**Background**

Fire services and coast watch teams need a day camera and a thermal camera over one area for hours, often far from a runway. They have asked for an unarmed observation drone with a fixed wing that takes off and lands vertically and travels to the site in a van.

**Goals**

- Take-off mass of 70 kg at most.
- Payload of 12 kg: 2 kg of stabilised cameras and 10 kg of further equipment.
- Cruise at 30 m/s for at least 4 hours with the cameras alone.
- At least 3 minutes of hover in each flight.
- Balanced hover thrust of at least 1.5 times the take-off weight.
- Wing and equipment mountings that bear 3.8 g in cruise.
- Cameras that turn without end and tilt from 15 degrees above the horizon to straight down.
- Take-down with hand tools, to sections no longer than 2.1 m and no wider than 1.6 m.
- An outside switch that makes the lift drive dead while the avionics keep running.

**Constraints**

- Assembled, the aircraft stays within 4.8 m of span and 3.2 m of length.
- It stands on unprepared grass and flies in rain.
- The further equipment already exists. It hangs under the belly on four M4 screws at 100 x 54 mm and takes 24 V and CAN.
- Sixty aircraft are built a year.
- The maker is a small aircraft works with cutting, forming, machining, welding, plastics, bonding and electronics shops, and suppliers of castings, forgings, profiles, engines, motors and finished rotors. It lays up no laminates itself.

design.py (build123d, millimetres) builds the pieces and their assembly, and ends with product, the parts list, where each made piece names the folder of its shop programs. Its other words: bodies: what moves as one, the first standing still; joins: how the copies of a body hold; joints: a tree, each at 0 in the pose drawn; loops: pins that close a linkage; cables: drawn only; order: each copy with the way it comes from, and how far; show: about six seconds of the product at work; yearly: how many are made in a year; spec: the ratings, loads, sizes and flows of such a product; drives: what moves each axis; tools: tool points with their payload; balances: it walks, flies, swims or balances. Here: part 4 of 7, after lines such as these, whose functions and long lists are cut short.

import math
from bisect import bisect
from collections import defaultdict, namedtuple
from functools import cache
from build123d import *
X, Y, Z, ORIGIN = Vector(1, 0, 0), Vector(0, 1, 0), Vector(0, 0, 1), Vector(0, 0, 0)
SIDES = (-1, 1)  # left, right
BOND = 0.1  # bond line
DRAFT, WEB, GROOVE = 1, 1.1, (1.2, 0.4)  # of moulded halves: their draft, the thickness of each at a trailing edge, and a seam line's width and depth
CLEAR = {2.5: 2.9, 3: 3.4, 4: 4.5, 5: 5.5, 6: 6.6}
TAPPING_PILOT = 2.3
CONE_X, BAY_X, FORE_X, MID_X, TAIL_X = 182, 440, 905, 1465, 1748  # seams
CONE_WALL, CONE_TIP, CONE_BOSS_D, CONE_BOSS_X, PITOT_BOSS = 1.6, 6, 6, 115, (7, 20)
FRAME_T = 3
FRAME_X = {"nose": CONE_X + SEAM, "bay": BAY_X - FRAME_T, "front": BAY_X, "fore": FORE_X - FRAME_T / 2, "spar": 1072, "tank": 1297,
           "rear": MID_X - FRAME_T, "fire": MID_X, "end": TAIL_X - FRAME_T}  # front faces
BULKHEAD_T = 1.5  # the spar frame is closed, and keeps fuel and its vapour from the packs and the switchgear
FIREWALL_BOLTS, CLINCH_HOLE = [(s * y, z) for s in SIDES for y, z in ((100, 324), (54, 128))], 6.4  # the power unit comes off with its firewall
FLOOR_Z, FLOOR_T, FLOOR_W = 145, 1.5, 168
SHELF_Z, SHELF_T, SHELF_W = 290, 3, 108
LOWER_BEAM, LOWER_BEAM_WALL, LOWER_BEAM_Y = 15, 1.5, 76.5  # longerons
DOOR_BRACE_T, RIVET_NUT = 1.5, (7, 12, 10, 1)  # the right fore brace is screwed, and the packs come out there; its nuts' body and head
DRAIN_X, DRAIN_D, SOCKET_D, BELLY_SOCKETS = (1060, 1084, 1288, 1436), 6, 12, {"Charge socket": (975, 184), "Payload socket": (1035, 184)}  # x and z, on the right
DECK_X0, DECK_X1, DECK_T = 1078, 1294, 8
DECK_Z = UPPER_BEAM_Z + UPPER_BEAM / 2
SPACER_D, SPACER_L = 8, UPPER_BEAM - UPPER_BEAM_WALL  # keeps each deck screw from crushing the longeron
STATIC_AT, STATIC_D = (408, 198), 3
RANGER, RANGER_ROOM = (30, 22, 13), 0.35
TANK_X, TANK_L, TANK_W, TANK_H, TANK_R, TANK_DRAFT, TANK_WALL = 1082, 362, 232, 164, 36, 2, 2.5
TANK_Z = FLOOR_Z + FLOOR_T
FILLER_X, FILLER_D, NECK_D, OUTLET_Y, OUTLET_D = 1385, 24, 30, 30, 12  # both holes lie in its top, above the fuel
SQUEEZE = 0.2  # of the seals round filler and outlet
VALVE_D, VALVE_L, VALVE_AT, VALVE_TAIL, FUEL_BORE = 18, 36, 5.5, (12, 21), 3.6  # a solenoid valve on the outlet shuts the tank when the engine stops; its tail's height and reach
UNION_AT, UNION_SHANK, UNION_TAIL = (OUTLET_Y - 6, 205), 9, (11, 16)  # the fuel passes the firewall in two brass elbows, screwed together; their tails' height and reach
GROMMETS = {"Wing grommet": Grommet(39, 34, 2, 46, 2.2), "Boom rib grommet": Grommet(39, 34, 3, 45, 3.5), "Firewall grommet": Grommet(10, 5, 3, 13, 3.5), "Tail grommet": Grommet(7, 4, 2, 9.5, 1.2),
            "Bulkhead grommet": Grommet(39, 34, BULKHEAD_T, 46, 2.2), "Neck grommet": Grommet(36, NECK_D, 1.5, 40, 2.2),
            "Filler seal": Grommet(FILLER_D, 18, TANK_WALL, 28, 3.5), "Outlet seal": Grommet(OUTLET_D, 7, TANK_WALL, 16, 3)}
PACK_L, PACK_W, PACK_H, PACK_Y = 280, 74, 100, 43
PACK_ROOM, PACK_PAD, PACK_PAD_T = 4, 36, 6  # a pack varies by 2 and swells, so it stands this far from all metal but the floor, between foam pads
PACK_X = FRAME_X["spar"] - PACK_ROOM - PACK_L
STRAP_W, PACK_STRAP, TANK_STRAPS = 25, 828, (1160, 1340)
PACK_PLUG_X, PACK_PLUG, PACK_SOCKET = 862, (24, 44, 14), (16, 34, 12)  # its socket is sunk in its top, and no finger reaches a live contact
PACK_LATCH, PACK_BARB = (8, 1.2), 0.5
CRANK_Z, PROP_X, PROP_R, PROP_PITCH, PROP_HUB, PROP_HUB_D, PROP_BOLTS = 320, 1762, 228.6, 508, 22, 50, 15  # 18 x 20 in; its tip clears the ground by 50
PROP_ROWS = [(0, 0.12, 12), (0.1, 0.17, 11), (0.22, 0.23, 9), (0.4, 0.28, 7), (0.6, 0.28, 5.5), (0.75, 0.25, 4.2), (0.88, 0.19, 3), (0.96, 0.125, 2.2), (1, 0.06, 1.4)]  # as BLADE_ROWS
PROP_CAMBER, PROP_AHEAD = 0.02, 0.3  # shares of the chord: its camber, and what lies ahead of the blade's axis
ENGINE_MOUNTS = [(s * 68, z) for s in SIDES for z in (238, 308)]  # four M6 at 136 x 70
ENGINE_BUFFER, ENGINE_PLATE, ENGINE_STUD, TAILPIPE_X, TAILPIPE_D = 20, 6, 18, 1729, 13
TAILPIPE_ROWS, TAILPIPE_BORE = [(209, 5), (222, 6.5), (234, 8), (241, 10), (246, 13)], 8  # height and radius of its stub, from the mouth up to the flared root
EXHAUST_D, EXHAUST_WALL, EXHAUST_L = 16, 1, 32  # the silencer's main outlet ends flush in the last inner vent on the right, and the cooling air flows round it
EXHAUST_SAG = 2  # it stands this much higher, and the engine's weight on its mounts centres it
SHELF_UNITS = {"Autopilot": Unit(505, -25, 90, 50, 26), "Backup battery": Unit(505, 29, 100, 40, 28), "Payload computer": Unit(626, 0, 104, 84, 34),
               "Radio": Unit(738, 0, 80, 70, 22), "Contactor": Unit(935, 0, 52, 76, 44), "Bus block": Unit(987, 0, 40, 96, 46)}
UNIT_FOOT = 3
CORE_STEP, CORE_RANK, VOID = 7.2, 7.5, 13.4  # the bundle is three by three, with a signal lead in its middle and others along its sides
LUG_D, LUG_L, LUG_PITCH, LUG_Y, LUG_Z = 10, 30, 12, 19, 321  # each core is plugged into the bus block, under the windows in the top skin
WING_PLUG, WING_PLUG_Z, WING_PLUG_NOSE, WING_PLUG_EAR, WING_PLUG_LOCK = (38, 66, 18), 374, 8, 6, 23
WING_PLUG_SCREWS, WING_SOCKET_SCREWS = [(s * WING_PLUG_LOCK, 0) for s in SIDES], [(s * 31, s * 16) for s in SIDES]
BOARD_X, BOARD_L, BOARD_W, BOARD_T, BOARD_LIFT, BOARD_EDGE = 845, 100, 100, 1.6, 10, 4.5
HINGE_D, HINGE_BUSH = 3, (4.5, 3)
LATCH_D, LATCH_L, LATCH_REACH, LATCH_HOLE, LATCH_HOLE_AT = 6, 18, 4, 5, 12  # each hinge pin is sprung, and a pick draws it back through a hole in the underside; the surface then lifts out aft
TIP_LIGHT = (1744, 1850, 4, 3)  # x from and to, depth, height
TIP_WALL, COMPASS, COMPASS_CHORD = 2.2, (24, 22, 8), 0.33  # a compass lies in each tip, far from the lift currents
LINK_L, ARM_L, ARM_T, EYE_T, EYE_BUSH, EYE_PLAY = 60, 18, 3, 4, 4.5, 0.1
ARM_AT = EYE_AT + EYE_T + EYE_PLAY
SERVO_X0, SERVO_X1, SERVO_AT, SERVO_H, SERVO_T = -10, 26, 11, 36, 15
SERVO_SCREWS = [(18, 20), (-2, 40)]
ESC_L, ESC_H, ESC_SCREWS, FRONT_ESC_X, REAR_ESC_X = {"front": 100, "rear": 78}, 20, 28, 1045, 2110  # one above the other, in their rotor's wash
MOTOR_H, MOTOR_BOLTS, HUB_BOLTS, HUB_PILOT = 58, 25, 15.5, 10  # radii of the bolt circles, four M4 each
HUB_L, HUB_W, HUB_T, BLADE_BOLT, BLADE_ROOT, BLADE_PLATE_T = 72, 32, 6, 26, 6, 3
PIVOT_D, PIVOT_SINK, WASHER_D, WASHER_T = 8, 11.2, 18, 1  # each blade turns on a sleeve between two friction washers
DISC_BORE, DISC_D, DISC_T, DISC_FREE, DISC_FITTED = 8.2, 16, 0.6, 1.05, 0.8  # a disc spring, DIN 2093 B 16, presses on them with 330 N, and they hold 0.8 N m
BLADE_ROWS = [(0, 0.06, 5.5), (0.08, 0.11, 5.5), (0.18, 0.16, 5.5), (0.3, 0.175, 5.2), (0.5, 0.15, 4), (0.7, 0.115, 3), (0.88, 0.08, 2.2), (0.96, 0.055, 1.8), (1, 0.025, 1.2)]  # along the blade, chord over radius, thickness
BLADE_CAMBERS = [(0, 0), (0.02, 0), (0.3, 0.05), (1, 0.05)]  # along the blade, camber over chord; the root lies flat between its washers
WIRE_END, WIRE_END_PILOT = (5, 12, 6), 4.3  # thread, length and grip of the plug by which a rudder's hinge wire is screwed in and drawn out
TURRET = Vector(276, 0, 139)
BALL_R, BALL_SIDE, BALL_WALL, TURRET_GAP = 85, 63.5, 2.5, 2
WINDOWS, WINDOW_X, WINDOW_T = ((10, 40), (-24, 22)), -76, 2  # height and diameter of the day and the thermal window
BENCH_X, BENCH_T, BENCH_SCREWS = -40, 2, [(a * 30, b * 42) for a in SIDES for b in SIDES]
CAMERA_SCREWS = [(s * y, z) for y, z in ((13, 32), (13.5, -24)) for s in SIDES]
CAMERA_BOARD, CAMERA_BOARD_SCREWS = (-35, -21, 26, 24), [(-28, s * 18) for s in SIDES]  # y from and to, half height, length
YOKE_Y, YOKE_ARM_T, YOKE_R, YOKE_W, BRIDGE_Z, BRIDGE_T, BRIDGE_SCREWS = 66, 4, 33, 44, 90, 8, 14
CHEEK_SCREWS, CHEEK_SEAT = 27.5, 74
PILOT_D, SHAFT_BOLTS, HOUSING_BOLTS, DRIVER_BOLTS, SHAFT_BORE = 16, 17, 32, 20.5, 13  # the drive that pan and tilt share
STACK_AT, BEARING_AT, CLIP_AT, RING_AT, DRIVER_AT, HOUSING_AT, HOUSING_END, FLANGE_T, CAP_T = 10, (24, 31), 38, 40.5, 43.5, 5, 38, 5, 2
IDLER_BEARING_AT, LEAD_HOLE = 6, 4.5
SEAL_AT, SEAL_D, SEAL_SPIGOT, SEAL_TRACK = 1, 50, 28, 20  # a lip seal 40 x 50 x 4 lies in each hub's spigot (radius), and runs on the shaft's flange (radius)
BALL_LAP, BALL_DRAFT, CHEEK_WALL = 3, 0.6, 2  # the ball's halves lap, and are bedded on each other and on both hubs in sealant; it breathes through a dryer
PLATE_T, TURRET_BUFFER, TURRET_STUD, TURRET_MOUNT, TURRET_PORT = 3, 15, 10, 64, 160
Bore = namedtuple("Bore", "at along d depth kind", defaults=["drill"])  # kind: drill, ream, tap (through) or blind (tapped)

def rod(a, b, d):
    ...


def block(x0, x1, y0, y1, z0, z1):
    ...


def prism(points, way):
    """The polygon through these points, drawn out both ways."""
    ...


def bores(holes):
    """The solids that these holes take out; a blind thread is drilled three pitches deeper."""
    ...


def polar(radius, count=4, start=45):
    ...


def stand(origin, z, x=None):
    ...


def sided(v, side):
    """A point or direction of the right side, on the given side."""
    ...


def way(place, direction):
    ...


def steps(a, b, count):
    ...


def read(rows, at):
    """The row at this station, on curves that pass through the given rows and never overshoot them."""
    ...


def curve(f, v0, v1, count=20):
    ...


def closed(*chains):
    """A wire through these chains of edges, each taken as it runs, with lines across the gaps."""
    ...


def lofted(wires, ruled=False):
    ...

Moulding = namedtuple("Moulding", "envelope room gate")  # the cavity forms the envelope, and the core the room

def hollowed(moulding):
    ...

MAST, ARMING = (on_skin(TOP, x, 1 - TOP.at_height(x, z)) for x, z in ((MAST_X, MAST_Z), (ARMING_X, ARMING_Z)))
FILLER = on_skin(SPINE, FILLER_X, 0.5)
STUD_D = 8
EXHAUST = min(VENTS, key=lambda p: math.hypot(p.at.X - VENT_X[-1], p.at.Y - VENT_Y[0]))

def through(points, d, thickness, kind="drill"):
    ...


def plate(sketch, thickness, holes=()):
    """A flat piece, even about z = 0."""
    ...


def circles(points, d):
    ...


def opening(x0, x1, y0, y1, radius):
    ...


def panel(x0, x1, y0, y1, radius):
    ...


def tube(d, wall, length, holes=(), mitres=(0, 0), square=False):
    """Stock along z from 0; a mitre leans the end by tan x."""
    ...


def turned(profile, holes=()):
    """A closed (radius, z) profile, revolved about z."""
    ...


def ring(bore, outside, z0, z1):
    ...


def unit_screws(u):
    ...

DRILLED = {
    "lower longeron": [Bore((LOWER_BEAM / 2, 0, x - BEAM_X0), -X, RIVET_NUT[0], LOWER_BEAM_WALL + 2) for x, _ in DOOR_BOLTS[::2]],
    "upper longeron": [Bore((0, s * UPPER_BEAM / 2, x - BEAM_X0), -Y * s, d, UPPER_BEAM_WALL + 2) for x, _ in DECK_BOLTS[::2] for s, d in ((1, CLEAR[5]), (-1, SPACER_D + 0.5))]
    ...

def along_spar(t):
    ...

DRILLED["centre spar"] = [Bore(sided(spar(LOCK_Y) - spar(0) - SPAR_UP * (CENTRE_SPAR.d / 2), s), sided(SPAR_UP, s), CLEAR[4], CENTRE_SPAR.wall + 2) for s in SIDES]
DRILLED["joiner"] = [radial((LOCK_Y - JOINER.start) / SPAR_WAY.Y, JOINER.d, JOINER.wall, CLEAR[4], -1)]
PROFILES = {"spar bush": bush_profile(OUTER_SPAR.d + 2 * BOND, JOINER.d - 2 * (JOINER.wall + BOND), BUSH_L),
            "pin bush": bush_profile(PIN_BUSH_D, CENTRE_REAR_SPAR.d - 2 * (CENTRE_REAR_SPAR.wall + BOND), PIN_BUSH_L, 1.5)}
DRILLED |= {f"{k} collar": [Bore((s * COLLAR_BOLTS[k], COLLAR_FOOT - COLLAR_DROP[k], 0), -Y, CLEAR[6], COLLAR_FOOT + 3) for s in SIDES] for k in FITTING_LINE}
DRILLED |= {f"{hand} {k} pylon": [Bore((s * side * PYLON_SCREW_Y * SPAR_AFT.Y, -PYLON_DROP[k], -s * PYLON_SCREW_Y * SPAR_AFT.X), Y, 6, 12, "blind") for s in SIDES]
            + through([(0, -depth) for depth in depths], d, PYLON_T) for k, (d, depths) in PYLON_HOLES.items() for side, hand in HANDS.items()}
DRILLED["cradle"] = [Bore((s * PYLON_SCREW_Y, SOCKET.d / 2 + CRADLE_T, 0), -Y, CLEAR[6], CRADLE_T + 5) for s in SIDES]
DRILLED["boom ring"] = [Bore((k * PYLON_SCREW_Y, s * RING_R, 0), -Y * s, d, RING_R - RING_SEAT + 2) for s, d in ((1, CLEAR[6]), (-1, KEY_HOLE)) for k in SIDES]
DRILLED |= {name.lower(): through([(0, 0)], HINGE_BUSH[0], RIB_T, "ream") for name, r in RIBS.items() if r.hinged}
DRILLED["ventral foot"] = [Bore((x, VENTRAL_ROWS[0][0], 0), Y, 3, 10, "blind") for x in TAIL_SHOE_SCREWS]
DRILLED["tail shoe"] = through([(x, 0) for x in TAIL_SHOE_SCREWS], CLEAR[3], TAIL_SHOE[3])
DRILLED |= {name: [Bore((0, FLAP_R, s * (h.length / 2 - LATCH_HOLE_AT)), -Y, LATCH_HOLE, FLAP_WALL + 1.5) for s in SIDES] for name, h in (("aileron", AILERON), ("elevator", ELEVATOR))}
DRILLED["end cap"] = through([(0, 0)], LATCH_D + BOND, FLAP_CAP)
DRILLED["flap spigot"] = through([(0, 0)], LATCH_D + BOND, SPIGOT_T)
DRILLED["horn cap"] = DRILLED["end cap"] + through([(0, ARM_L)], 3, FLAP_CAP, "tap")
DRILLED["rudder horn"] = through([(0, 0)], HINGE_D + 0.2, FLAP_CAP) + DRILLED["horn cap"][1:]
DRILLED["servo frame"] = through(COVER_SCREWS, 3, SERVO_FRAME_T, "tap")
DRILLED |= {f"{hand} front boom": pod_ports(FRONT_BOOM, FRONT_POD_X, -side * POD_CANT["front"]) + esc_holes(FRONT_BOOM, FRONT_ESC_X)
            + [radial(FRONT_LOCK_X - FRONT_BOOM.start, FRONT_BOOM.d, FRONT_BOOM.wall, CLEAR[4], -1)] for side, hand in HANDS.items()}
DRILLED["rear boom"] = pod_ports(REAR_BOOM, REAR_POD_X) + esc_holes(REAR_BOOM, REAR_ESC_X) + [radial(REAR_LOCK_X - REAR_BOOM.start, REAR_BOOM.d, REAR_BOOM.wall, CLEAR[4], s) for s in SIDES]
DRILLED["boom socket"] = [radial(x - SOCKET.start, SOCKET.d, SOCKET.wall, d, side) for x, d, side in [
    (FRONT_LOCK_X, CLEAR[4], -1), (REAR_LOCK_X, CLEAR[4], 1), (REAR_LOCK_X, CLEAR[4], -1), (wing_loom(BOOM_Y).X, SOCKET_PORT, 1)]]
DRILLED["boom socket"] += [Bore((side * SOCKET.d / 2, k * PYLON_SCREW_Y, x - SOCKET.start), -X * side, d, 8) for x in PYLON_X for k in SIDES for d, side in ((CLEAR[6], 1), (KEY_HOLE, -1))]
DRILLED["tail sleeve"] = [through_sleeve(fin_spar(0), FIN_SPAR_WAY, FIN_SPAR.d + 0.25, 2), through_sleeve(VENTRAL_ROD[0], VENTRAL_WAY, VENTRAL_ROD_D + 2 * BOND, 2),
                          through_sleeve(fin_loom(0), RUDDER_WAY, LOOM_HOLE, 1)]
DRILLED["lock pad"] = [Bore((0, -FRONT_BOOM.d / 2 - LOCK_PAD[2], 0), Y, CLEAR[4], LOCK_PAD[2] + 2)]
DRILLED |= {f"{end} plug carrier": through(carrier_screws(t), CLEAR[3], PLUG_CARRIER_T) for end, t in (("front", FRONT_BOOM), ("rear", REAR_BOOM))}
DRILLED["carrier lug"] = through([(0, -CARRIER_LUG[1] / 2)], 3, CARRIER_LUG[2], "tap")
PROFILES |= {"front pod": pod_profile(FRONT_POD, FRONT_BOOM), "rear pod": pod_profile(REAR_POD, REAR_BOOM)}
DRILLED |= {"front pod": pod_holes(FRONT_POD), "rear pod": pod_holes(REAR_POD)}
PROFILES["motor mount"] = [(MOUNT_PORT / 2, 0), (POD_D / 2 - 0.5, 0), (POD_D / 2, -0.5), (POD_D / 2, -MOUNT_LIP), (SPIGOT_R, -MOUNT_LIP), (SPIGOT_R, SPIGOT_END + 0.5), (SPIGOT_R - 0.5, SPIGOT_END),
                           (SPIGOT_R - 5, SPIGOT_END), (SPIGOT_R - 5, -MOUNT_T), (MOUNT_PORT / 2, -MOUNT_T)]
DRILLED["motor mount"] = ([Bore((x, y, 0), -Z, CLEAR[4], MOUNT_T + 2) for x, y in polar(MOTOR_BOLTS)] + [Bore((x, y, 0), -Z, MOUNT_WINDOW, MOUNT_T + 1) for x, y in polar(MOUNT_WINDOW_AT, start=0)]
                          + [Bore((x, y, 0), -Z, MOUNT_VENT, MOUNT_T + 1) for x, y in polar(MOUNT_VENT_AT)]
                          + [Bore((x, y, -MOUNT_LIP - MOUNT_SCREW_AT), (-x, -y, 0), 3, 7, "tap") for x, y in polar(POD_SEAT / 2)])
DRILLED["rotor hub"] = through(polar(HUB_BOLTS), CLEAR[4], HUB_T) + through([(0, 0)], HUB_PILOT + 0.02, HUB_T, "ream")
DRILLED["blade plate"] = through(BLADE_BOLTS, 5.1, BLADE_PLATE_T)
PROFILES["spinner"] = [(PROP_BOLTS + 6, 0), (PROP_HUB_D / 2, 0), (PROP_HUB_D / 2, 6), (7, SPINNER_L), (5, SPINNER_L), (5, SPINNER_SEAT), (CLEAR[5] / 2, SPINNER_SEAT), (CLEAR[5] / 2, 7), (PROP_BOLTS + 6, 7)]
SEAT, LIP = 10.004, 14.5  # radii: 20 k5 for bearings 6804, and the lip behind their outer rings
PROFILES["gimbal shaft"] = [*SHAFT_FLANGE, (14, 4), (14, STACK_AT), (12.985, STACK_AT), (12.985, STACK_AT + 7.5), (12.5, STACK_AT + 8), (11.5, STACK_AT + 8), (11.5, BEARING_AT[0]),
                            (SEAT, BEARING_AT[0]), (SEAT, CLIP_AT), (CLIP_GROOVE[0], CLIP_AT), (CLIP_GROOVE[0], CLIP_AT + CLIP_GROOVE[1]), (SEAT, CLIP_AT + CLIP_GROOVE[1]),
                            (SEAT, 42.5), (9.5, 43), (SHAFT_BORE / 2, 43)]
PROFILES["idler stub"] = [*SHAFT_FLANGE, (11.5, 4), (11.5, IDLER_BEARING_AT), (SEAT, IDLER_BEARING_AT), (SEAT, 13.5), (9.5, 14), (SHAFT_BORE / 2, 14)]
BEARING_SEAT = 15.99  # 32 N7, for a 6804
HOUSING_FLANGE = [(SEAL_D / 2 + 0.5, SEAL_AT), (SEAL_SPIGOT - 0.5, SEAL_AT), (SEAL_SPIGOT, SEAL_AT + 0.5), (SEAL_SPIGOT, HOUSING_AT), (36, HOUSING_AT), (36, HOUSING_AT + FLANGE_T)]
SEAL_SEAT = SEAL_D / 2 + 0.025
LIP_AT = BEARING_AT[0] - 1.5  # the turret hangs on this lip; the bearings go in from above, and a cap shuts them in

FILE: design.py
PROFILES["gimbal housing"] = [*HOUSING_FLANGE, (28, HOUSING_AT + FLANGE_T), (28, 24), (25, 27), (25, HOUSING_END), (16.5, HOUSING_END), (BEARING_SEAT, HOUSING_END - 0.5),
                              (BEARING_SEAT, BEARING_AT[0]), (LIP, BEARING_AT[0]), (LIP, LIP_AT), (23.6, LIP_AT), (23.6, STACK_AT + 8), (SEAL_SEAT, STACK_AT + 8), (SEAL_SEAT, SEAL_AT + 0.5)]
PROFILES["idler hub"] = [*HOUSING_FLANGE, (20, HOUSING_AT + FLANGE_T), (20, 15), (LIP, 15), (LIP, IDLER_BEARING_AT + 7), (BEARING_SEAT, IDLER_BEARING_AT + 7), (BEARING_SEAT, HOUSING_AT + 0.5),
                         (16.5, HOUSING_AT), (SEAL_SEAT, HOUSING_AT), (SEAL_SEAT, SEAL_AT + 0.5)]
DRILLED["gimbal shaft"] = DRILLED["idler stub"] = [Bore((x, y, 0), Z, 3, 5, "tap") for x, y in polar(SHAFT_BOLTS)]
DRILLED["idler hub"] = [Bore((x, y, HOUSING_AT), Z, 3, FLANGE_T + 1, "tap") for x, y in polar(HOUSING_BOLTS)]
DRILLED["gimbal housing"] = (DRILLED["idler hub"] + [Bore((x, y, HOUSING_END), -Z, 2.5, 6, "blind") for x, y in polar(DRIVER_BOLTS, 2, 0)]
                             + [Bore((0, DRIVER_BOLTS, HOUSING_END), -Z, LEAD_HOLE, 17)])
DRILLED["yoke arm"] = through([(0, 0)], PILOT_D, YOKE_ARM_T, "ream") + through(polar(CHEEK_SCREWS), 3, YOKE_ARM_T, "tap") + through(
    polar(SHAFT_BOLTS) + [(s * BRIDGE_SCREWS, BRIDGE_Z + BRIDGE_T / 2) for s in SIDES], CLEAR[3], YOKE_ARM_T)
DRILLED["yoke bridge"] = through([(0, 0)], PILOT_D, BRIDGE_T, "ream") + through(polar(SHAFT_BOLTS), CLEAR[3], BRIDGE_T) + [
    Bore((a * BRIDGE_SCREWS, b * YOKE_Y, 0), -Y * b, 3, 8, "blind") for a in SIDES for b in SIDES]
TURRET_MOUNTS = [(a * TURRET_MOUNT, b * TURRET_MOUNT) for a in SIDES for b in SIDES]


def make_gimbal_shaft():
    return turned(PROFILES["gimbal shaft"], DRILLED["gimbal shaft"])


def make_gimbal_housing():
    return turned(PROFILES["gimbal housing"], DRILLED["gimbal housing"])


def make_bearing_cap():
    with BuildSketch() as sketch:
        Circle(25)
        Circle(LIP, mode=Mode.SUBTRACT)
        circles(polar(DRIVER_BOLTS, 2, 0), CLEAR[2.5])
        circles([(0, DRIVER_BOLTS)], LEAD_HOLE + 2 * BOND)
    return plate(sketch, CAP_T)


def make_idler_stub():
    return turned(PROFILES["idler stub"], DRILLED["idler stub"])


def make_idler_hub():
    return turned(PROFILES["idler hub"], DRILLED["idler hub"])


def yoke_outline(more=0):
    Circle(YOKE_R + more)
    Polygon((YOKE_R + more - 1, 0), (YOKE_W / 2 + more, BRIDGE_Z + BRIDGE_T), (-YOKE_W / 2 - more, BRIDGE_Z + BRIDGE_T), (1 - YOKE_R - more, 0), align=None)


def make_yoke_arm():
    with BuildSketch() as sketch:
        yoke_outline()
        opening(-5, 5, 72, BRIDGE_Z + 1, 4)
    return plate(sketch, YOKE_ARM_T, DRILLED["yoke arm"])


def make_yoke_bridge():
    with BuildSketch() as sketch:
        Rectangle(YOKE_W, 2 * YOKE_Y)
        for s in SIDES:
            opening(-7, 7, s * 42 - 14, s * 42 + 14, 6)
    return plate(sketch, BRIDGE_T, DRILLED["yoke bridge"])


def make_isolator_plate():
    with BuildSketch() as sketch:
        RectangleRounded(2 * TURRET_MOUNT + 18, 2 * TURRET_MOUNT + 18, 9)
        circles(polar(TURRET_MOUNT + 30, start=0), 96)
        circles([(0, 0)], 56.3)
        circles(polar(HOUSING_BOLTS), CLEAR[3])
        circles(TURRET_MOUNTS, CLEAR[4])
    return plate(sketch, PLATE_T)


def make_turret_shelf():
    x0, x1 = FRAME_X["nose"] + FRAME_T + 0.1 - TURRET.X, FRAME_X["bay"] - 0.1 - TURRET.X
    with BuildSketch() as sketch:
        Polygon((x0, -84), (-10, -104), (x1, -104), (x1, 104), (-10, 104), (x0, 84), align=None)
        with Locations(*[(x, s * 36) for x in (x0, x1) for s in SIDES]):
            Rectangle(2 * FRAME_T - 0.6, 30)
        circles([(0, 0)], TURRET_PORT)
        opening(98, x1 - 14, -84, 84, 14)
        circles(TURRET_MOUNTS, CLEAR[4])
    return plate(sketch, PLATE_T)


def make_camera_bench():
    with BuildSketch() as sketch:
        RectangleRounded(72, 96, 6)
        for z, d in WINDOWS:
            circles([(0, z)], d - 3)
        circles(BENCH_SCREWS + CAMERA_SCREWS + CAMERA_BOARD_SCREWS, CLEAR[3])
    return plate(sketch, BENCH_T)


def bezel(more, x, reach):
    """The outline round both windows, widening forward from this x."""
    with BuildPart() as pad:
        with BuildSketch(Plane.YZ.offset(x)):
            for z, d in WINDOWS:
                with Locations((0, z)):
                    Circle(d / 2 + more)
            make_hull()
        extrude(amount=-reach, taper=-DRAFT)
    return pad.part


def ball_flat(x):
    """A flat's distance from the ball's middle: draft opens it toward the seam, from the rim of the hub's flange."""
    return BALL_SIDE + (HOUSING_FLANGE[-1][0] - x) * math.tan(math.radians(BALL_DRAFT))


def ball_body(side, depth):
    """The front (-1) or rear (1) half, this deep under its surface."""
    flats = [(side * x, s * (ball_flat(x) - depth), 0) for x, s in ((BOND, -1), (BALL_R + 1, -1), (BALL_R + 1, 1), (BOND, 1))]
    return Solid.make_sphere(BALL_R - depth, Plane.XZ) & prism(flats, Z * (BALL_R + 1))


def ball_lap(depth, x0, x1):
    """The section at the seam, drawn out straight."""
    return rod(X * x0, X * x1, 2 * (BALL_R - depth)) & block(x0, x1, depth - ball_flat(BOND), ball_flat(BOND) - depth, -BALL_R, BALL_R)


def ball_bolts(side):
    return [Bore((x, s * ball_flat(abs(x)), z), -Y * s, CLEAR[3], BALL_WALL + 1) for x, z in polar(HOUSING_BOLTS) for s in SIDES if x * side > 0]


@cache
def ball_moulding(side):
    """A half with flat cheeks and half of each hub's hole; the rear one has a lip, the front one a rebate, the windows' seats and the camera bench's posts."""
    with BuildPart() as envelope:
        add(ball_body(side, 0))
        if side > 0:
            add(ball_lap(BALL_WALL / 2 + BOND, -BALL_LAP, BOND))
        else:
            add(bezel(1.5, WINDOW_X, 12), mode=Mode.SUBTRACT)
            add([rod((WINDOW_X - 1, 0, z), (WINDOW_X + WINDOW_T + BOND, 0, z), d + 2 * BOND) for z, d in WINDOWS], mode=Mode.SUBTRACT)
    with BuildPart() as room:
        add([ball_body(side, BALL_WALL), rod(-Y * BALL_R, Y * BALL_R, 2 * (SEAL_SPIGOT + BOND))])
        if side > 0:
            add(ball_lap(BALL_WALL - BOND, -BALL_LAP - 1, BOND))
        else:
            add(ball_lap(BALL_WALL / 2 - BOND, -BALL_LAP - 2 * BOND, 1))
            add(bezel(1.5 + BALL_WALL, WINDOW_X + 2 * WINDOW_T, 14), mode=Mode.SUBTRACT)
            add([Solid.make_cone(CONE_BOSS_D / 2, CONE_BOSS_D / 2 + 0.4, 35, Plane((BENCH_X, y, z), z_dir=-X)) for y, z in BENCH_SCREWS], mode=Mode.SUBTRACT)
            add([rod((WINDOW_X, 0, z), (BENCH_X, 0, z), d - 3) for z, d in WINDOWS])
            add(bores(Bore((BENCH_X, y, z), -X, TAPPING_PILOT, 23) for y, z in BENCH_SCREWS))
    return Moulding(envelope.part, room.part, Vector(side * BOND, 0, BALL_R - BALL_WALL / 4))


def ball_half(side):
    with BuildPart() as half:
        add(hollowed(ball_moulding(side)))
        add(bores(ball_bolts(side)), mode=Mode.SUBTRACT)
    return half.part


def make_ball_rear():
    return ball_half(1)


def make_ball_front():
    return ball_half(-1)


@cache
def cheek_moulding():
    """Covers a yoke arm; its z is the tilt axis, its y is up."""
    base, arm = BALL_SIDE + 1.5, YOKE_Y + YOKE_ARM_T
    rim = math.sqrt(BALL_R ** 2 - (base + 1) ** 2)
    with BuildPart() as envelope:
        Sphere(BALL_R)
        Cylinder(rim, 2 * BALL_R, mode=Mode.INTERSECT)  # blunts the rim
        split(bisect_by=Plane.XY.offset(base), keep=Keep.TOP)
        add([Solid.make_cone(3.3, 3.5, 10, Plane((x, y, CHEEK_SEAT))) for x, y in polar(CHEEK_SCREWS)], mode=Mode.SUBTRACT)
    with BuildPart() as room:
        Sphere(BALL_R - CHEEK_WALL)
        add([Solid.make_cone(4.9, 5.15, 14, Plane((x, y, arm))) for x, y in polar(CHEEK_SCREWS)], mode=Mode.SUBTRACT)  # posts, which stand on the arm
        add([rod((x, y, base), (x, y, CHEEK_SEAT + 1), CLEAR[3]) for x, y in polar(CHEEK_SCREWS)])
        with BuildSketch(Plane.XY.offset(base - 1)):
            yoke_outline(0.5)
        extrude(amount=arm - base + 1, taper=DRAFT)
        with BuildSketch(Plane.XY.offset(base - 1)):
            Rectangle(8.4, BALL_R, align=(Align.CENTER, Align.MIN))  # the lead's way
        extrude(amount=arm - base + 8, taper=DRAFT)
    return Moulding(envelope.part, room.part, Vector(0, CHEEK_WALL / 2 - rim, base))


def make_cheek():
    return hollowed(cheek_moulding())


# ---------------------------------------------------------------- Standard parts
HEADS = {"ISO7380": {3: (5.7, 1.65, 2), 4: (7.6, 2.2, 2.5), 5: (9.5, 2.75, 3), 6: (10.5, 3.3, 4)},  # head diameter, height, key
         "ISO4762": {2.5: (4.5, 2.5, 2), 3: (5.5, 3, 2.5), 4: (7, 4, 3), 5: (8.5, 5, 4), 6: (10, 6, 5)},
         "ISO10642": {3: (6.7, 1.86, 2), 5: (11.2, 3.1, 3)}, "TAPPING": {2.9: (5.5, 2.4, 2)}}


@cache
def make_screw(standard, d, length):
    across, high, key = HEADS[standard][d]
    sunk = standard == "ISO10642"
    r, top = across / 2, 0 if sunk else high
    with BuildPart() as screw:
        with BuildSketch(Plane.XZ):
            with BuildLine():
                if sunk:
                    Polyline((0, 0), (0, -length), (0.4 * d, -length), (d / 2, 0.1 * d - length), (d / 2, -high), (r, 0), close=True)
                elif standard == "ISO4762":
                    Polyline((0, high), (0, -length), (0.4 * d, -length), (d / 2, 0.1 * d - length), (d / 2, 0), (r, 0), (r, 0.9 * high), (0.9 * r, high), close=True)
                else:
                    Polyline((0.65 * key, high), (0, high), (0, -length), (0.4 * d, -length), (d / 2, 0.1 * d - length), (d / 2, 0), (r, 0), (r, 0.2 * high))
                    RadiusArc((r, 0.2 * high), (0.65 * key, high), -across / 1.5)
            make_face()
        revolve(axis=Axis.Z)
        with BuildSketch(Plane.XY.offset(top)):
            RegularPolygon(key / 2, 6, major_radius=False)
        extrude(amount=-0.6 * high, mode=Mode.SUBTRACT)
    return screw.part


def make_nut(d, flats, height):
    with BuildPart() as nut:
        with BuildSketch():
            RegularPolygon(flats / 2, 6, major_radius=False)
            Circle(d / 2, mode=Mode.SUBTRACT)
        extrude(amount=height)
    return nut.part


def make_hinge_pin():
    """Its case stands on z = 0 and has a slot for the pick. The sprung bolt is drawn in one with it"""
    r = LATCH_D / 2
    body = turned([(0, -LATCH_REACH), (1, -LATCH_REACH), (HINGE_D / 2, 0.5 - LATCH_REACH), (HINGE_D / 2, 0), (r, 0), (r, LATCH_L - 0.5), (r - 0.5, LATCH_L), (0, LATCH_L)])
    return fused(body, less=[block(HINGE_D / 2, r, -1, 1, LATCH_HOLE_AT - 3, LATCH_HOLE_AT + 3)])


def make_wire_end():
    """Bonded on a rudder's hinge wire and screwed into the fin's cap; z = 0 is its top."""
    d, length, grip = WIRE_END
    with BuildPart() as end:
        add(post(d, -length, 0))
        add(post(HINGE_D + BOND, -length, grip - length), mode=Mode.SUBTRACT)
        with BuildSketch():
            RegularPolygon(1.25, 6, major_radius=False)
        extrude(amount=-3, mode=Mode.SUBTRACT)
    return end.part


def fused(*solids, less=()):
    with BuildPart() as part:
        add(list(solids))
        if less:
            add(list(less), mode=Mode.SUBTRACT)
    return part.part


def post(d, z0, z1, x=0, y=0):
    return rod((x, y, z0), (x, y, z1), d)


def make_buffer(d, height, thread, stud):
    return fused(post(d, 0, height), post(thread, -stud, height + stud))


def make_grommet(g):
    """As sold, unsqueezed; even about z = 0."""
    half = [(g.hole / 2, g.panel / 2), (g.rim / 2, g.panel / 2), (g.rim / 2, (g.panel + g.lip) / 2), (g.rim / 2 - g.lip / 2, g.panel / 2 + g.lip), (g.bore / 2, g.panel / 2 + g.lip)]
    return turned([(r, -z) for r, z in half[::-1]] + half)


def spigot(g):
    """From its bore, round the barb, up to the collar that lies on this seal; z = 0 is the tank's outer face."""
    r, below = (g.bore + SQUEEZE * (g.hole - g.bore)) / 2, -g.panel - g.lip
    return [(r - 2.2, -10), (r - 0.8, -10), (r + 0.6, below - BOND), (r, below - BOND), (r, g.lip)]


def make_lead_bush():
    """Grips the camera lead, which twists beyond it."""
    r = (SHAFT_BORE - BOND) / 2
    return turned([(4, -2), (r, -2), (r, 14), (1.5, 14), (1.5, 7), (4, 4)])


def make_lip_seal():
    """Unsqueezed: its rim stands a little into the seat, and its lip into the shaft."""
    rim, top = SEAL_SEAT + 0.04, HOUSING_AT - SEAL_AT
    return turned([(SEAL_TRACK - 0.15, 1.2), (SEAL_TRACK + 1, 0.6), (SEAL_TRACK + 2, 2.8), (rim - 1.5, 2.8), (rim - 1.5, 0), (rim, 0), (rim, top), (SEAL_TRACK + 1.2, top)])


def make_lead_sleeve():
    return ring(3.4, LEAD_HOLE - BOND, 23, HOUSING_END + CAP_T)


def make_conduit(t):
    return tube(t.d, t.wall, along_spar(t) - 1)


def make_circlip():
    with BuildPart() as clip:
        with BuildSketch():
            with Locations((0, 0.5)):
                Circle(11.6)
            with Locations((0, -10.5)):
                Rectangle(11.6, 4)
            Circle(9.5, mode=Mode.SUBTRACT)
            Rectangle(3.6, 15, align=(Align.CENTER, Align.MAX), mode=Mode.SUBTRACT)
            circles([(-3.8, -10.9), (3.8, -10.9)], 2)
        extrude(amount=1.2)
    return clip.part


def make_strap(points):
    """Webbing drawn tight round these corners."""
    with BuildPart() as strap:
        with BuildSketch():
            with BuildSketch(mode=Mode.PRIVATE) as load:
                Polygon(*points, align=None)
            offset(load.sketch, 1.3, kind=Kind.INTERSECTION)
            offset(load.sketch, 0.1, kind=Kind.INTERSECTION, mode=Mode.SUBTRACT)
        extrude(amount=STRAP_W / 2, both=True)
    return strap.part


def symmetric(points):
    return [*points, *[(-x, y) for x, y in points[::-1]]]


BEAM_CORNER = (LOWER_BEAM_Y + LOWER_BEAM / 2, FLOOR_Z - LOWER_BEAM)


def make_pack_strap():
    y = BEAM_CORNER[0] + RIVET_NUT[3] + DOOR_BRACE_T + BOND
    return make_strap(symmetric([(y, BEAM_CORNER[1] - 0.5), (y, TANK_Z + 0.75 * PACK_H), (PACK_Y + PACK_W / 2, TANK_Z + PACK_H)]))


def make_rivet_nut():
    """The bulge that it takes behind the wall when it is set is left out"""
    body, length, head, high = RIVET_NUT
    return turned([(2.5, -length), (body / 2 - 0.5, -length), (body / 2, 0.5 - length), (body / 2, 0), (head / 2, 0), (head / 2, high), (2.8, high), (2.8, -4), (2.5, -4)])


def make_clinch_nut():
    return turned([(2.5, -0.9), (CLINCH_HOLE / 2, -0.9), (CLINCH_HOLE / 2, 0), (4.35, 0), (4.35, 2), (2.5, 2)])


TANK_PADS = {"Front tank pad": TANK_X - FRAME_X["spar"] - BULKHEAD_T + 2, "Rear tank pad": MID_X - TANK_X - TANK_L + 2}  # thickness before the tank squeezes it


def make_pad(width, height, thickness):
    return fused(block(-width / 2, width / 2, -height / 2, height / 2, 0, thickness))


def make_edge_pad():
    """Sponge edge trim, pushed onto a frame whose edge lies along y on z = 0."""
    return fused(block(-6, 6, -11, 11, -PACK_PAD_T, 6), less=[block(-(FRAME_T + BOND) / 2, (FRAME_T + BOND) / 2, -12, 12, 0, 7)])


def make_tank_strap():
    y = TANK_W / 2 - (TANK_H / 2 - TANK_R) * math.tan(math.radians(TANK_DRAFT)) - TANK_R
    r = TANK_R + 0.3

    def round_corner(z, a0, a1):
        return [(y + r * math.cos(a), z + r * math.sin(a)) for a in map(math.radians, steps(a0, a1, 6))]
    return make_strap(symmetric([BEAM_CORNER, *round_corner(TANK_Z + TANK_R, -45, -3), (TANK_W / 2 + 0.2, TANK_Z + TANK_H / 2), *round_corner(TANK_Z + TANK_H - TANK_R, 3, 90)]))


# ---------------------------------------------------------------- Bought units
SOCKET_H = 6


def make_unit(u):
    """A cased unit with a foot at two corners, and its sockets on top."""
    with BuildPart() as case:
        Box(u.length, u.width, u.height, align=(Align.CENTER, Align.CENTER, Align.MIN))
        fillet(case.edges().filter_by(Axis.Z), 4)
        chamfer(case.edges().group_by(Axis.Z)[-1], 1.5)
        with Locations((0, 0, u.height)):
            with Locations(*[(0, s * u.width / 4) for s in SIDES]):
                Box(min(u.length - 12, 36), 12, 2 * SOCKET_H)
        for x, y in unit_screws(u):
            with Locations((x + math.copysign(2, x), y + math.copysign(2, y), UNIT_FOOT)):
                Box(14, 14, 2 * u.height, align=(Align.CENTER, Align.CENTER, Align.MIN), mode=Mode.SUBTRACT)
            add(post(CLEAR[3], 0, UNIT_FOOT, x, y), mode=Mode.SUBTRACT)
    return case.part


def make_pack():
    (length, width, depth), x = PACK_SOCKET, PACK_PLUG_X - PACK_X - PACK_L / 2
    with BuildPart() as pack:
        Box(PACK_L, PACK_W, PACK_H, align=(Align.CENTER, Align.CENTER, Align.MIN))
        fillet(pack.edges().filter_by(Axis.Y), 6)
        with Locations((x, 0, PACK_H - depth - 0.5)):
            Box(length + 2 * BOND, width + 2 * BOND, depth + 1, align=(Align.CENTER, Align.CENTER, Align.MIN), mode=Mode.SUBTRACT)
            Box(PACK_LATCH[0] + 1, width + 2, 3.6, align=(Align.CENTER, Align.CENTER, Align.MIN), mode=Mode.SUBTRACT)  # for the plug's barbs
    return pack.part


def make_pack_plug():
    """Its body stands on z = 0; a latch on each side of its nose catches in the pack."""
    (length, width, depth), (latch, thick), y = PACK_SOCKET, PACK_LATCH, PACK_SOCKET[1] / 2
    with BuildPart() as plug:
        Box(*PACK_PLUG, align=(Align.CENTER, Align.CENTER, Align.MIN))
        fillet(plug.edges().filter_by(Axis.Z), 3)
        Box(length, width - 4 * thick, depth, align=(Align.CENTER, Align.CENTER, Align.MAX))
        with BuildSketch(Plane.YZ):
            Polygon((y - thick, 0), (y - thick, -depth), (y - 0.3, -depth), (y + BOND + PACK_BARB, 3 - depth), (y, 3 - depth), (y, 0), align=None)
            mirror(about=Plane.YZ)
        extrude(amount=latch / 2, both=True)
    return plug.part


def make_bus_block():
    """With a plug-in contact for each core on its aft face."""
    u = SHELF_UNITS["Bus block"]
    lugs = [sided(lug(rank * CORE_RANK, row * CORE_STEP), s) - Vector(u.x, 0, SHELF_Z + SHELF_T) for s in SIDES for rank in (-1, 0, 1) for row in (-1, 0, 1) if rank or row]
    return fused(make_unit(u), *[rod(at - X * (LUG_L + 1), at, LUG_D) for at in lugs])


def lug(a, b):
    """Where the core leaves its contact that lies a aft of the bundle's middle in the wing, and b above it."""
    u = SHELF_UNITS["Bus block"]
    return Vector(u.x + u.length / 2 + LUG_L, LUG_Y - b * LUG_PITCH / CORE_STEP, LUG_Z - a * LUG_PITCH / CORE_RANK)


def wing_connector_half():
    """The body, with an ear at each end for the lock screws; the halves meet on z = 0."""
    with BuildPart() as half:
        Box(*WING_PLUG, align=(Align.CENTER, Align.CENTER, Align.MIN))
        fillet(half.edges().filter_by(Axis.Z), 3)
        with BuildSketch():
            SlotCenterToCenter(2 * WING_PLUG_LOCK, 8)
        extrude(amount=WING_PLUG_EAR)
    return half.part


def make_wing_plug():
    length, width, _ = WING_PLUG
    with BuildPart() as plug:
        add(wing_connector_half())
        with BuildSketch():
            RectangleRounded(length - 4, width - 4, 2)
        extrude(amount=-WING_PLUG_NOSE, taper=2)
        add([post(CLEAR[3], 0, WING_PLUG_EAR, x, y) for x, y in WING_PLUG_SCREWS], mode=Mode.SUBTRACT)
    return plug.part


def make_wing_socket():
    """Stands over the deck's window on two feet, so that the cores can bend up into it; z points down."""
    (length, width, height), foot = WING_PLUG, WING_PLUG_Z - DECK_Z - DECK_T
    with BuildPart() as socket:
        add(wing_connector_half())
        for x, y in WING_SOCKET_SCREWS:
            with Locations((math.copysign(length / 2, x), y, foot)):
                Box(4, 12, foot - WING_PLUG_EAR, align=(Align.CENTER, Align.CENTER, Align.MAX))
            with Locations(((x + math.copysign(length / 2 + 4, x)) / 2, y, foot)):
                Box(abs(x) - length / 2 + 4, 12, UNIT_FOOT, align=(Align.CENTER, Align.CENTER, Align.MAX))
            add(post(CLEAR[3], foot - UNIT_FOOT, foot, x, y), mode=Mode.SUBTRACT)
        with BuildSketch():
            RectangleRounded(length - 4 + 2 * BOND, width - 4 + 2 * BOND, 2)
        extrude(amount=WING_PLUG_NOSE + 0.5, mode=Mode.SUBTRACT)
        add([post(3, 0, WING_PLUG_EAR, x, y) for x, y in WING_PLUG_SCREWS], mode=Mode.SUBTRACT)
    return socket.part


def make_antenna():
    return fused(turned([(0, -10), (STUD_D / 2, -10), (STUD_D / 2, 0), (7.5, 0), (7.5, 6), (6, 8), (6, 53), (3.5, 58), (0, 58)]))


def make_gnss():
    return turned([(0, -10), (STUD_D / 2, -10), (STUD_D / 2, 0), (15, 0), (15, 4), (12, 7), (0, 7)])


def make_arming_switch():
    return turned([(0, -16), (STUD_D / 2, -16), (STUD_D / 2, 0), (7.5, 0), (7.5, 1.5), (6, 2.5), (0, 2.5)])


MAST_PLACE = stand(MAST.at, MAST.normal, MAST.across)


def make_mast():
    up, knee = way(MAST_PLACE.inverse(), Z), Z * 13
    return fused(post(STUD_D, -10, 1), post(24, 0, 8), rod(knee - up * 10, knee + up * 10, 13), post(12, 4, 13), rod(knee, knee + up * 58, 4),
                 Solid.make_cone(12, 10, 45, Plane(knee + up * 56, z_dir=up)))

def make_filler():
    top, r, foot = FILLER.at.Z - TANK_Z - TANK_H, NECK_D / 2, spigot(GROMMETS["Filler seal"])
    return turned([*foot, (r - 0.5, foot[-1][1]), (r, foot[-1][1] + 0.5), (r, top - 14), (r + 3, top - 10), (r + 3, top + 1), (0, top + 2), (0, top - 8), (r - 1.5, top - 8), (r - 1.5, 8), (foot[0][0], 5)])


def make_belly_socket():
    """With its cap on."""
    return turned([(0, -16), (SOCKET_D / 2, -16), (SOCKET_D / 2, 0), (9, 0), (9, 3), (7.5, 5), (0, 5)])


def make_static_port():
    return turned([(0.5, -12), (STATIC_D / 2, -12), (STATIC_D / 2, 0), (3, 0), (3, 0.4), (0.5, 0.6)])


def make_spacer():
    return ring(5.3, SPACER_D, 0, SPACER_L)


def make_outlet():
    foot = spigot(GROMMETS["Outlet seal"])
    return turned([*foot, (7, foot[-1][1]), (7, VALVE_AT), (STUD_D / 2, VALVE_AT), (STUD_D / 2, 12), (foot[0][0], 12)])


def make_fuel_valve():
    """Drawn open, as when the engine runs; its plunger and spring are left out"""
    z, reach = VALVE_TAIL
    body = turned([(0, 0), (7, 0), (7, 16), (VALVE_D / 2, 16), (VALVE_D / 2, VALVE_L - 1), (VALVE_D / 2 - 1, VALVE_L), (0, VALVE_L)])
    return fused(body, rod((0, 0, z), (reach, 0, z), 5), less=[post(STUD_D, 0, 8), post(FUEL_BORE, 0, z + FUEL_BORE / 2 + 0.3), rod((0, 0, z), (reach, 0, z), FUEL_BORE - 0.2)])


def make_fuel_elbow(male):
    """Its shoulder lies on z = 0, and its tail points along x."""
    z, reach = UNION_TAIL
    body = turned([(0, 0), (7, 0), (7, 3), (5.5, 3), (5.5, z + 4), (0, z + 4)])
    ways = [post(FUEL_BORE, -UNION_SHANK, z + FUEL_BORE / 2 + 0.3), rod((0, 0, z), (reach, 0, z), FUEL_BORE - 0.2)]
    with BuildPart() as elbow:
        add([body, rod((0, 0, z), (reach, 0, z), 5)])
        add(post(STUD_D, -UNION_SHANK, 0) if male else post(STUD_D, 0, 7.5), mode=Mode.ADD if male else Mode.SUBTRACT)
        add(ways, mode=Mode.SUBTRACT)
    return elbow.part


def make_rangefinder():
    a, b, c = RANGER
    return fused(block(-a / 2, a / 2, -b / 2, b / 2, 0, c - 2), less=[post(11, -1, 1.5, s * 7) for s in SIDES])


def make_plug(d, length, nose):
    """Its body stands on z = 0, where it meets its socket."""
    r, reach = nose[0] / 2, nose[1]
    return turned([(0, -reach), (r - 1, -reach), (r, 1 - reach), (r, 0), (d / 2, 0), (d / 2, length), (0, length)])


def make_receptacle(d, length, nose):
    r, reach = nose[0] / 2 + BOND, nose[1] + 0.5
    return turned([(0, reach), (r, reach), (r, 0.8), (r + 0.8, 0), (d / 2, 0), (d / 2, length), (0, length)])


def make_tip_light():
    half = (TIP_LIGHT[1] - TIP_LIGHT[0]) / 2
    return fused(block(-half, half, -TIP_LIGHT[2] / 2, TIP_LIGHT[2] / 2, -TIP_LIGHT[3] / 2, TIP_LIGHT[3] / 2))


def make_compass():
    length, width, height = COMPASS
    return fused(block(-length / 2, length / 2, -height / 2, height / 2, 0, width))


def make_servo():
    """Lies flat: x is aft, y its output's axis."""
    return fused(block(SERVO_X0, SERVO_X1, SERVO_AT, SERVO_AT + SERVO_H, -SERVO_T / 2, SERVO_T / 2),
                 less=[rod((0, SERVO_AT, 0), (0, SERVO_AT + 12, 0), 6.06), *[post(3, -SERVO_T, SERVO_T, x, y) for x, y in SERVO_SCREWS]])


def make_servo_arm():
    with BuildPart() as arm:
        with BuildSketch(Plane.XZ.offset(-ARM_AT - ARM_T)):
            Circle(5)
            with Locations((ARM_L / 2, 0)):
                SlotCenterToCenter(ARM_L, 7)
            circles([(ARM_L, 0)], 3)
        extrude(amount=ARM_T)
        add(rod((0, ARM_AT + 1, 0), (0, SERVO_AT + 11.9, 0), 6))
    return arm.part


def make_push_rod():
    return fused(*[post(7, -EYE_T / 2, EYE_T / 2, x) for x in (0, LINK_L)], rod((2, 0, 0), (LINK_L - 2, 0, 0), 3), less=[post(EYE_BUSH + 0.05, -EYE_T, EYE_T, x) for x in (0, LINK_L)])


def make_rod_end_bush():
    """The screw clamps it to arm or horn, and the rod's eye turns on it."""
    return ring(3.05, EYE_BUSH, -EYE_T / 2 - EYE_PLAY, EYE_T / 2 + EYE_PLAY)


def make_esc(t, length):
    """Its heat sink is rounded to this boom's bore, and lies on it in thermal paste; z = 0 is its lowest line."""
    radius = t.d / 2 - t.wall - BOND / 2
    with BuildPart() as esc:
        with BuildSketch(Plane.YZ):
            with Locations((0, radius)):
                Circle(radius)
            Rectangle(44, ESC_H, align=(Align.CENTER, Align.MIN), mode=Mode.INTERSECT)
        extrude(amount=length / 2, both=True)
        add([post(3, -1, 7, s * ESC_SCREWS) for s in SIDES], mode=Mode.SUBTRACT)
    return esc.part


MOTOR_BEARINGS = (7, 38)


def make_motor_base():
    body = turned([(10, 0), (51, 0), (52, 1), (52, 5), (30, 5), (30, 9), (18, 9), (18, 46), (14, 46), (14, 38), (12, 38), (12, 15), (14, 15), (14, 2), (10, 2)])
    return fused(body, less=[post(4, 0, 8, x, y) for x, y in polar(MOTOR_BOLTS)])


def make_motor_stator(m):
    with BuildPart() as stator:
        with BuildSketch(Plane.XY.offset(m.foot)):
            Circle(m.stator_d / 2)
            Circle(18, mode=Mode.SUBTRACT)
            with PolarLocations(40, 24):
                Rectangle(20, 2, mode=Mode.SUBTRACT)
        extrude(amount=m.stack)
    return stator.part


def make_motor_can(m):
    iron, magnets, low = m.can_bore / 2, m.magnet_bore / 2, m.foot - 2
    return turned([(iron, 7), (51, 7), (51, 47), (magnets, 47), (magnets, low), (iron, low)])


def make_motor_cap(m):
    body = turned([(0, 4), (8, 4), (8, 7), (6, 7), (6, 46), (8, 46), (8, 48), (44, 48), (44, 47), (52, 47), (52, 51), (50, 52), (49, 52), (49, 50.5), (46, 50.5), (46, 53.5), (42, 57), (24, MOTOR_H), (HUB_PILOT / 2, MOTOR_H),
                   (HUB_PILOT / 2, MOTOR_H + 5), (0, MOTOR_H + 5)])
    notches = [block(48.5, 53, -3, 3, 49.5, 53).moved(Rot(0, 0, 45 * k)) for k in range(8)]
    recess = [ring(44, 88, 47, 48 + m.recess)] if m.recess else []
    return fused(body, less=notches + recess + [post(4, 48, MOTOR_H, x, y) for x, y in polar(HUB_BOLTS)] + [post(11, 40, MOTOR_H, x, y) for x, y in polar(33, 8, 22.5)])


def blade_body(radius, pitch, hand, start, coning=0, rows=BLADE_ROWS, cambers=BLADE_CAMBERS, ahead=0.4):
    """Lies along x and pulls toward +z; hand 1 turns anticlockwise, seen from there."""
    def section(f):
        (share, thick), (camber,) = read(rows, f), read(cambers, f)
        r = start + (radius - start) * f
        angle = math.atan(pitch / (2 * math.pi * r)) * min(f / 0.22, 1) ** 1.3
        back, up = Vector(0, -hand * math.cos(angle), -math.sin(angle)), Vector(0, -hand * math.sin(angle), math.cos(angle))
        centre = Vector(r, 0, (r - start) * math.tan(math.radians(coning)))

        def side(v):
            u, chord = v * v, share * radius
            return centre + back * ((u - ahead) * chord) + up * (thick * 1.25 * v * (1 - u) + 0.2 * v ** 3 + 4 * camber * chord * u * (1 - u))
        return closed([curve(side, -1, 0, 6), curve(side, 0, 1, 6)])
    return lofted([section(f) for f in (0, 0.06, 0.13, 0.21, 0.3, 0.4, 0.5, 0.6, 0.7, 0.8, 0.88, 0.95, 1)])


def make_blade(rotor, hand):
    return fused(blade_body(*rotor[:2], hand, BLADE_BOLT + 5, rotor[2]), post(22, -BLADE_ROOT / 2, BLADE_ROOT / 2, BLADE_BOLT), less=[post(PIVOT_D + 0.06, -BLADE_ROOT, BLADE_ROOT, BLADE_BOLT)])


def make_disc_spring():
    """At its free height."""
    return turned([(DISC_BORE / 2, DISC_FREE - DISC_T), (DISC_D / 2, 0), (DISC_D / 2, DISC_T), (DISC_BORE / 2, DISC_FREE)])


def make_propeller():
    """Its z points forward; it turns anticlockwise, seen from behind."""
    blade = blade_body(PROP_R, PROP_PITCH, -1, PROP_HUB_D / 2 - 5, 0, PROP_ROWS, [(0, PROP_CAMBER), (1, PROP_CAMBER)], PROP_AHEAD).moved(Pos(0, 0, PROP_HUB / 2))
    return fused(post(PROP_HUB_D, 0, PROP_HUB), blade, blade.moved(Rot(0, 0, 180)), less=[post(10.05, 0, PROP_HUB), *[post(CLEAR[5], 0, PROP_HUB, x, y) for x, y in polar(PROP_BOLTS)]])


ENGINE = Vector(FRAME_X["fire"] + FRAME_T + ENGINE_BUFFER, 0, CRANK_Z)  # on the crank's axis, at the face of the mounts
DRIVER_X, CYLINDER_X, CYLINDER_D, SILENCER_AT = PROP_X - ENGINE.X, 84, 60, Vector(172, 0, -70)
BELL_R, FAN_EYE, FAN_R, FAN_VANES, VOLUTE_R, VOLUTE_END = 26, 40, 47, 12, 52, 37  # the fan draws from the gap behind the firewall and blows down into the shroud
SHROUD_W, SHROUD_WALL = 100, 0.5
SHROUD_OUTLINE = [(ENGINE_PLATE, -14), (VOLUTE_END, -14), (VOLUTE_END, -42), (202, -42), (202, -82), (132, -136), (ENGINE_PLATE, -136)]  # x and z; its mouth is the slanted side


def make_engine():
    """Mounting plate with the generator's stator, fan volute, crankcase, finned cylinder and throttle body."""
    with BuildPart() as engine:
        with BuildSketch(Plane.YZ):
            panel(-80, 80, -94, 0, 12)
            Circle(VOLUTE_R)
            Circle(FAN_EYE, mode=Mode.SUBTRACT)
            with PolarLocations(0, 3, 90):
                Rectangle(FAN_EYE + 2, 7, align=(Align.MIN, Align.CENTER))
            Circle(BELL_R - 5)
            circles([(y, z - CRANK_Z) for y, z in ENGINE_MOUNTS], CLEAR[6])
        extrude(amount=ENGINE_PLATE)
        add(rod((ENGINE_PLATE, 0, 0), (VOLUTE_END, 0, 0), 2 * VOLUTE_R) - rod((0, 0, 0), (33, 0, 0), 2 * VOLUTE_R - 4) - block(0, 33, -44, 44, -60, -20))
        add([rod((ENGINE_PLATE, 0, 0), (26, 0, 0), 2 * BELL_R - 10), rod((VOLUTE_END, 0, 0), (125, 0, 0), 78), Solid.make_cone(30, 21, DRIVER_X - 145, Plane((125, 0, 0), z_dir=X))])
        add([post(CYLINDER_D, -132, -20, CYLINDER_X), post(16, -156, -132, CYLINDER_X)])
        add([block(CYLINDER_X - 45, CYLINDER_X + 45, -48, 48, z, z + 1.5) for z in range(-132, -50, 5)])
        add([rod((CYLINDER_X, 20, -8), (CYLINDER_X, 64, -8), 32), rod((CYLINDER_X, 64, -8), (CYLINDER_X, 86, -8), 48), rod((CYLINDER_X, 0, SILENCER_AT.Z), (134, 0, SILENCER_AT.Z), 26)])
        add(rod((14, 0, 0), (DRIVER_X, 0, 0), 17.06), mode=Mode.SUBTRACT)
    return engine.part


def make_engine_shroud():
    """Leads the fan's air between the fins, round the silencer and out through the cowl's vents."""
    with BuildPart() as shroud:
        with BuildSketch(Plane.XZ) as outline:
            Polygon(*SHROUD_OUTLINE[::-1], align=None)
        extrude(amount=SHROUD_W / 2, both=True)
        with BuildSketch(Plane.XZ):
            offset(outline.sketch_local, -SHROUD_WALL, kind=Kind.INTERSECTION)
            SlotCenterPoint((Vector(SHROUD_OUTLINE[4]) + Vector(SHROUD_OUTLINE[5])) / 2, Vector(SHROUD_OUTLINE[4]) * 0.96 + Vector(SHROUD_OUTLINE[5]) * 0.04, 3)
        extrude(amount=SHROUD_W / 2 - SHROUD_WALL, both=True, mode=Mode.SUBTRACT)
        add([rod((0, 0, 0), (VOLUTE_END + 1, 0, 0), 2 * VOLUTE_R), post(CYLINDER_D, -50, -30, CYLINDER_X), post(24, -140, -130, CYLINDER_X)], mode=Mode.SUBTRACT)
        add(rod(SILENCER_AT + Z * 12, SILENCER_AT + Vector(40, 0, 12), TAILPIPE_D + 3), mode=Mode.SUBTRACT)
    return shroud.part


def make_crankshaft():
    """With the generator's bell and the fan at one end and the propeller driver at the other; z is its axis."""
    body = turned([(0, 14.1), (8.5, 14.1), (8.5, 27), (BELL_R - 4, 27), (BELL_R - 4, 9), (BELL_R, 9), (BELL_R, 30.5), (FAN_R, 30.5), (FAN_R, 32), (12, 32), (12, 32.9), (8.5, 32.9),
                   (8.5, DRIVER_X - 19.9), (14, DRIVER_X - 19.9), (14, DRIVER_X - 12), (PROP_HUB_D / 2, DRIVER_X - 12), (PROP_HUB_D / 2, DRIVER_X), (5, DRIVER_X),
                   (5, DRIVER_X + PROP_HUB - 2), (0, DRIVER_X + PROP_HUB - 2)])
    vanes = [block(BELL_R - 1, FAN_R - 0.5, -0.75, 0.75, 10, 31).moved(Rot(0, 0, 360 * k / FAN_VANES)) for k in range(FAN_VANES)]
    return fused(body, *vanes, less=[post(5, DRIVER_X + 8, DRIVER_X + PROP_HUB), *[post(5, DRIVER_X - 11, DRIVER_X, x, y) for x, y in polar(PROP_BOLTS)]])


def make_silencer():
    x, root = TAILPIPE_X - ENGINE.X, TAILPIPE_ROWS[-1][0] - CRANK_Z
    mouth = Plane(EXHAUST.at + Z * EXHAUST_SAG - ENGINE, z_dir=-EXHAUST.normal)
    with BuildPart() as silencer:
        with BuildLine() as path:
            FilletPolyline(SILENCER_AT + Z * 12, (x, 0, SILENCER_AT.Z + 12), (x, 0, root - 4), radius=14)
        with BuildSketch(Plane(SILENCER_AT + Z * 12, z_dir=X)):
            Circle(TAILPIPE_D / 2)
        sweep(path=path.line)
        with BuildSketch(Plane.XZ):
            with BuildLine():
                flank = [(x + r, z - CRANK_Z) for z, r in TAILPIPE_ROWS]
                Spline(*flank)
                Polyline(flank[-1], (x + TAILPIPE_D / 2 - 1, root + 2), (x, root + 2), (x, flank[0][1]), flank[0])
            make_face()
        revolve(axis=Axis((x, 0, 0), Z))
        add([rod(SILENCER_AT - Y * 44, SILENCER_AT + Y * 44, 48), rod((134, 0, SILENCER_AT.Z), SILENCER_AT, 24)])
        add(post(TAILPIPE_BORE, flank[0][1] - 1, root - 6, x), mode=Mode.SUBTRACT)
        with BuildSketch(mouth):
            Circle(EXHAUST_D / 2)
        extrude(amount=EXHAUST_L)
        with BuildSketch(mouth):
            Circle(EXHAUST_D / 2 - EXHAUST_WALL)
        extrude(amount=EXHAUST_L, mode=Mode.SUBTRACT)
    return silencer.part


def make_gimbal_stator():
    with BuildPart() as stator:
        add(ring(35, 50, 0, 8))
        with Locations((0, 0, 4)):
            with PolarLocations(20.7, 18):
                Box(4.6, 5, 16)
    return stator.part


def make_gimbal_driver():
    lift = DRIVER_AT - HOUSING_END - CAP_T
    top = lift + BOARD_T
    return fused(post(50, lift, top), *[post(5, 0, lift, x, y) for x, y in polar(DRIVER_BOLTS, 2, 0)], *[block(x - 3, x + 3, y - 3, y + 3, top, top + 1.2) for x, y in polar(18)],
                 less=[post(14, 0, 9), post(5, 0, 9, 0, DRIVER_BOLTS), *[post(CLEAR[2.5], 0, 9, x, y) for x, y in polar(DRIVER_BOLTS, 2, 0)]])


def make_slip_ring_case():
    top = DRIVER_AT + 1.6
    return turned([(2.53, top), (12, top), (12, top + 2), (6.25, top + 2), (6.25, top + 18), (0, top + 18), (0, top + 14), (2.53, top + 14)])


def make_slip_ring_rotor():
    return turned([(0, 30), (SHAFT_BORE / 2 - 0.05, 30), (SHAFT_BORE / 2 - 0.05, 42), (2.5, 42), (2.5, DRIVER_AT + 15.5), (0, DRIVER_AT + 15.5)])


def make_camera(index, half, z0, z1, length):
    z, d = WINDOWS[index]
    back = BENCH_X + BENCH_T
    return fused(block(back, back + length, -half, half, z0, z1), rod((WINDOW_X + 4, 0, z), (back, 0, z), d - 4),
                 less=[rod((WINDOW_X, 0, z), (WINDOW_X + 6, 0, z), d - 9), *[rod((back, y, h), (back + 6, y, h), 3) for y, h in CAMERA_SCREWS[2 * index:2 * index + 2]]])


def make_camera_board():
    y0, y1, half, length = CAMERA_BOARD
    back = BENCH_X + BENCH_T
    return fused(block(back, back + length, y0, y1, -half, half), less=[rod((back, y, z), (back + 6, y, z), 3) for y, z in CAMERA_BOARD_SCREWS])


# ---------------------------------------------------------------- Where each copy stands, what holds it, and when it goes in
# Bonds are toughened epoxy on primed faces; every screw that goes into metal without a lock nut is set with medium thread-locker,
# but for those that are undone in the field: of the fore cover, door brace and pack stop, and the locks of wings, booms and tailplane.
PLACES, BODIES = defaultdict(list), defaultdict(list, airframe=[])
JOINS, JOINTS, LOOPS, DRIVES = [], [], [], []
HERE = Location()


def xyz(v):
    return [round(c, 4) for c in Vector(v)]


def join(how, piece, *others):
    JOINS.extend([piece, other, how] for other in others)
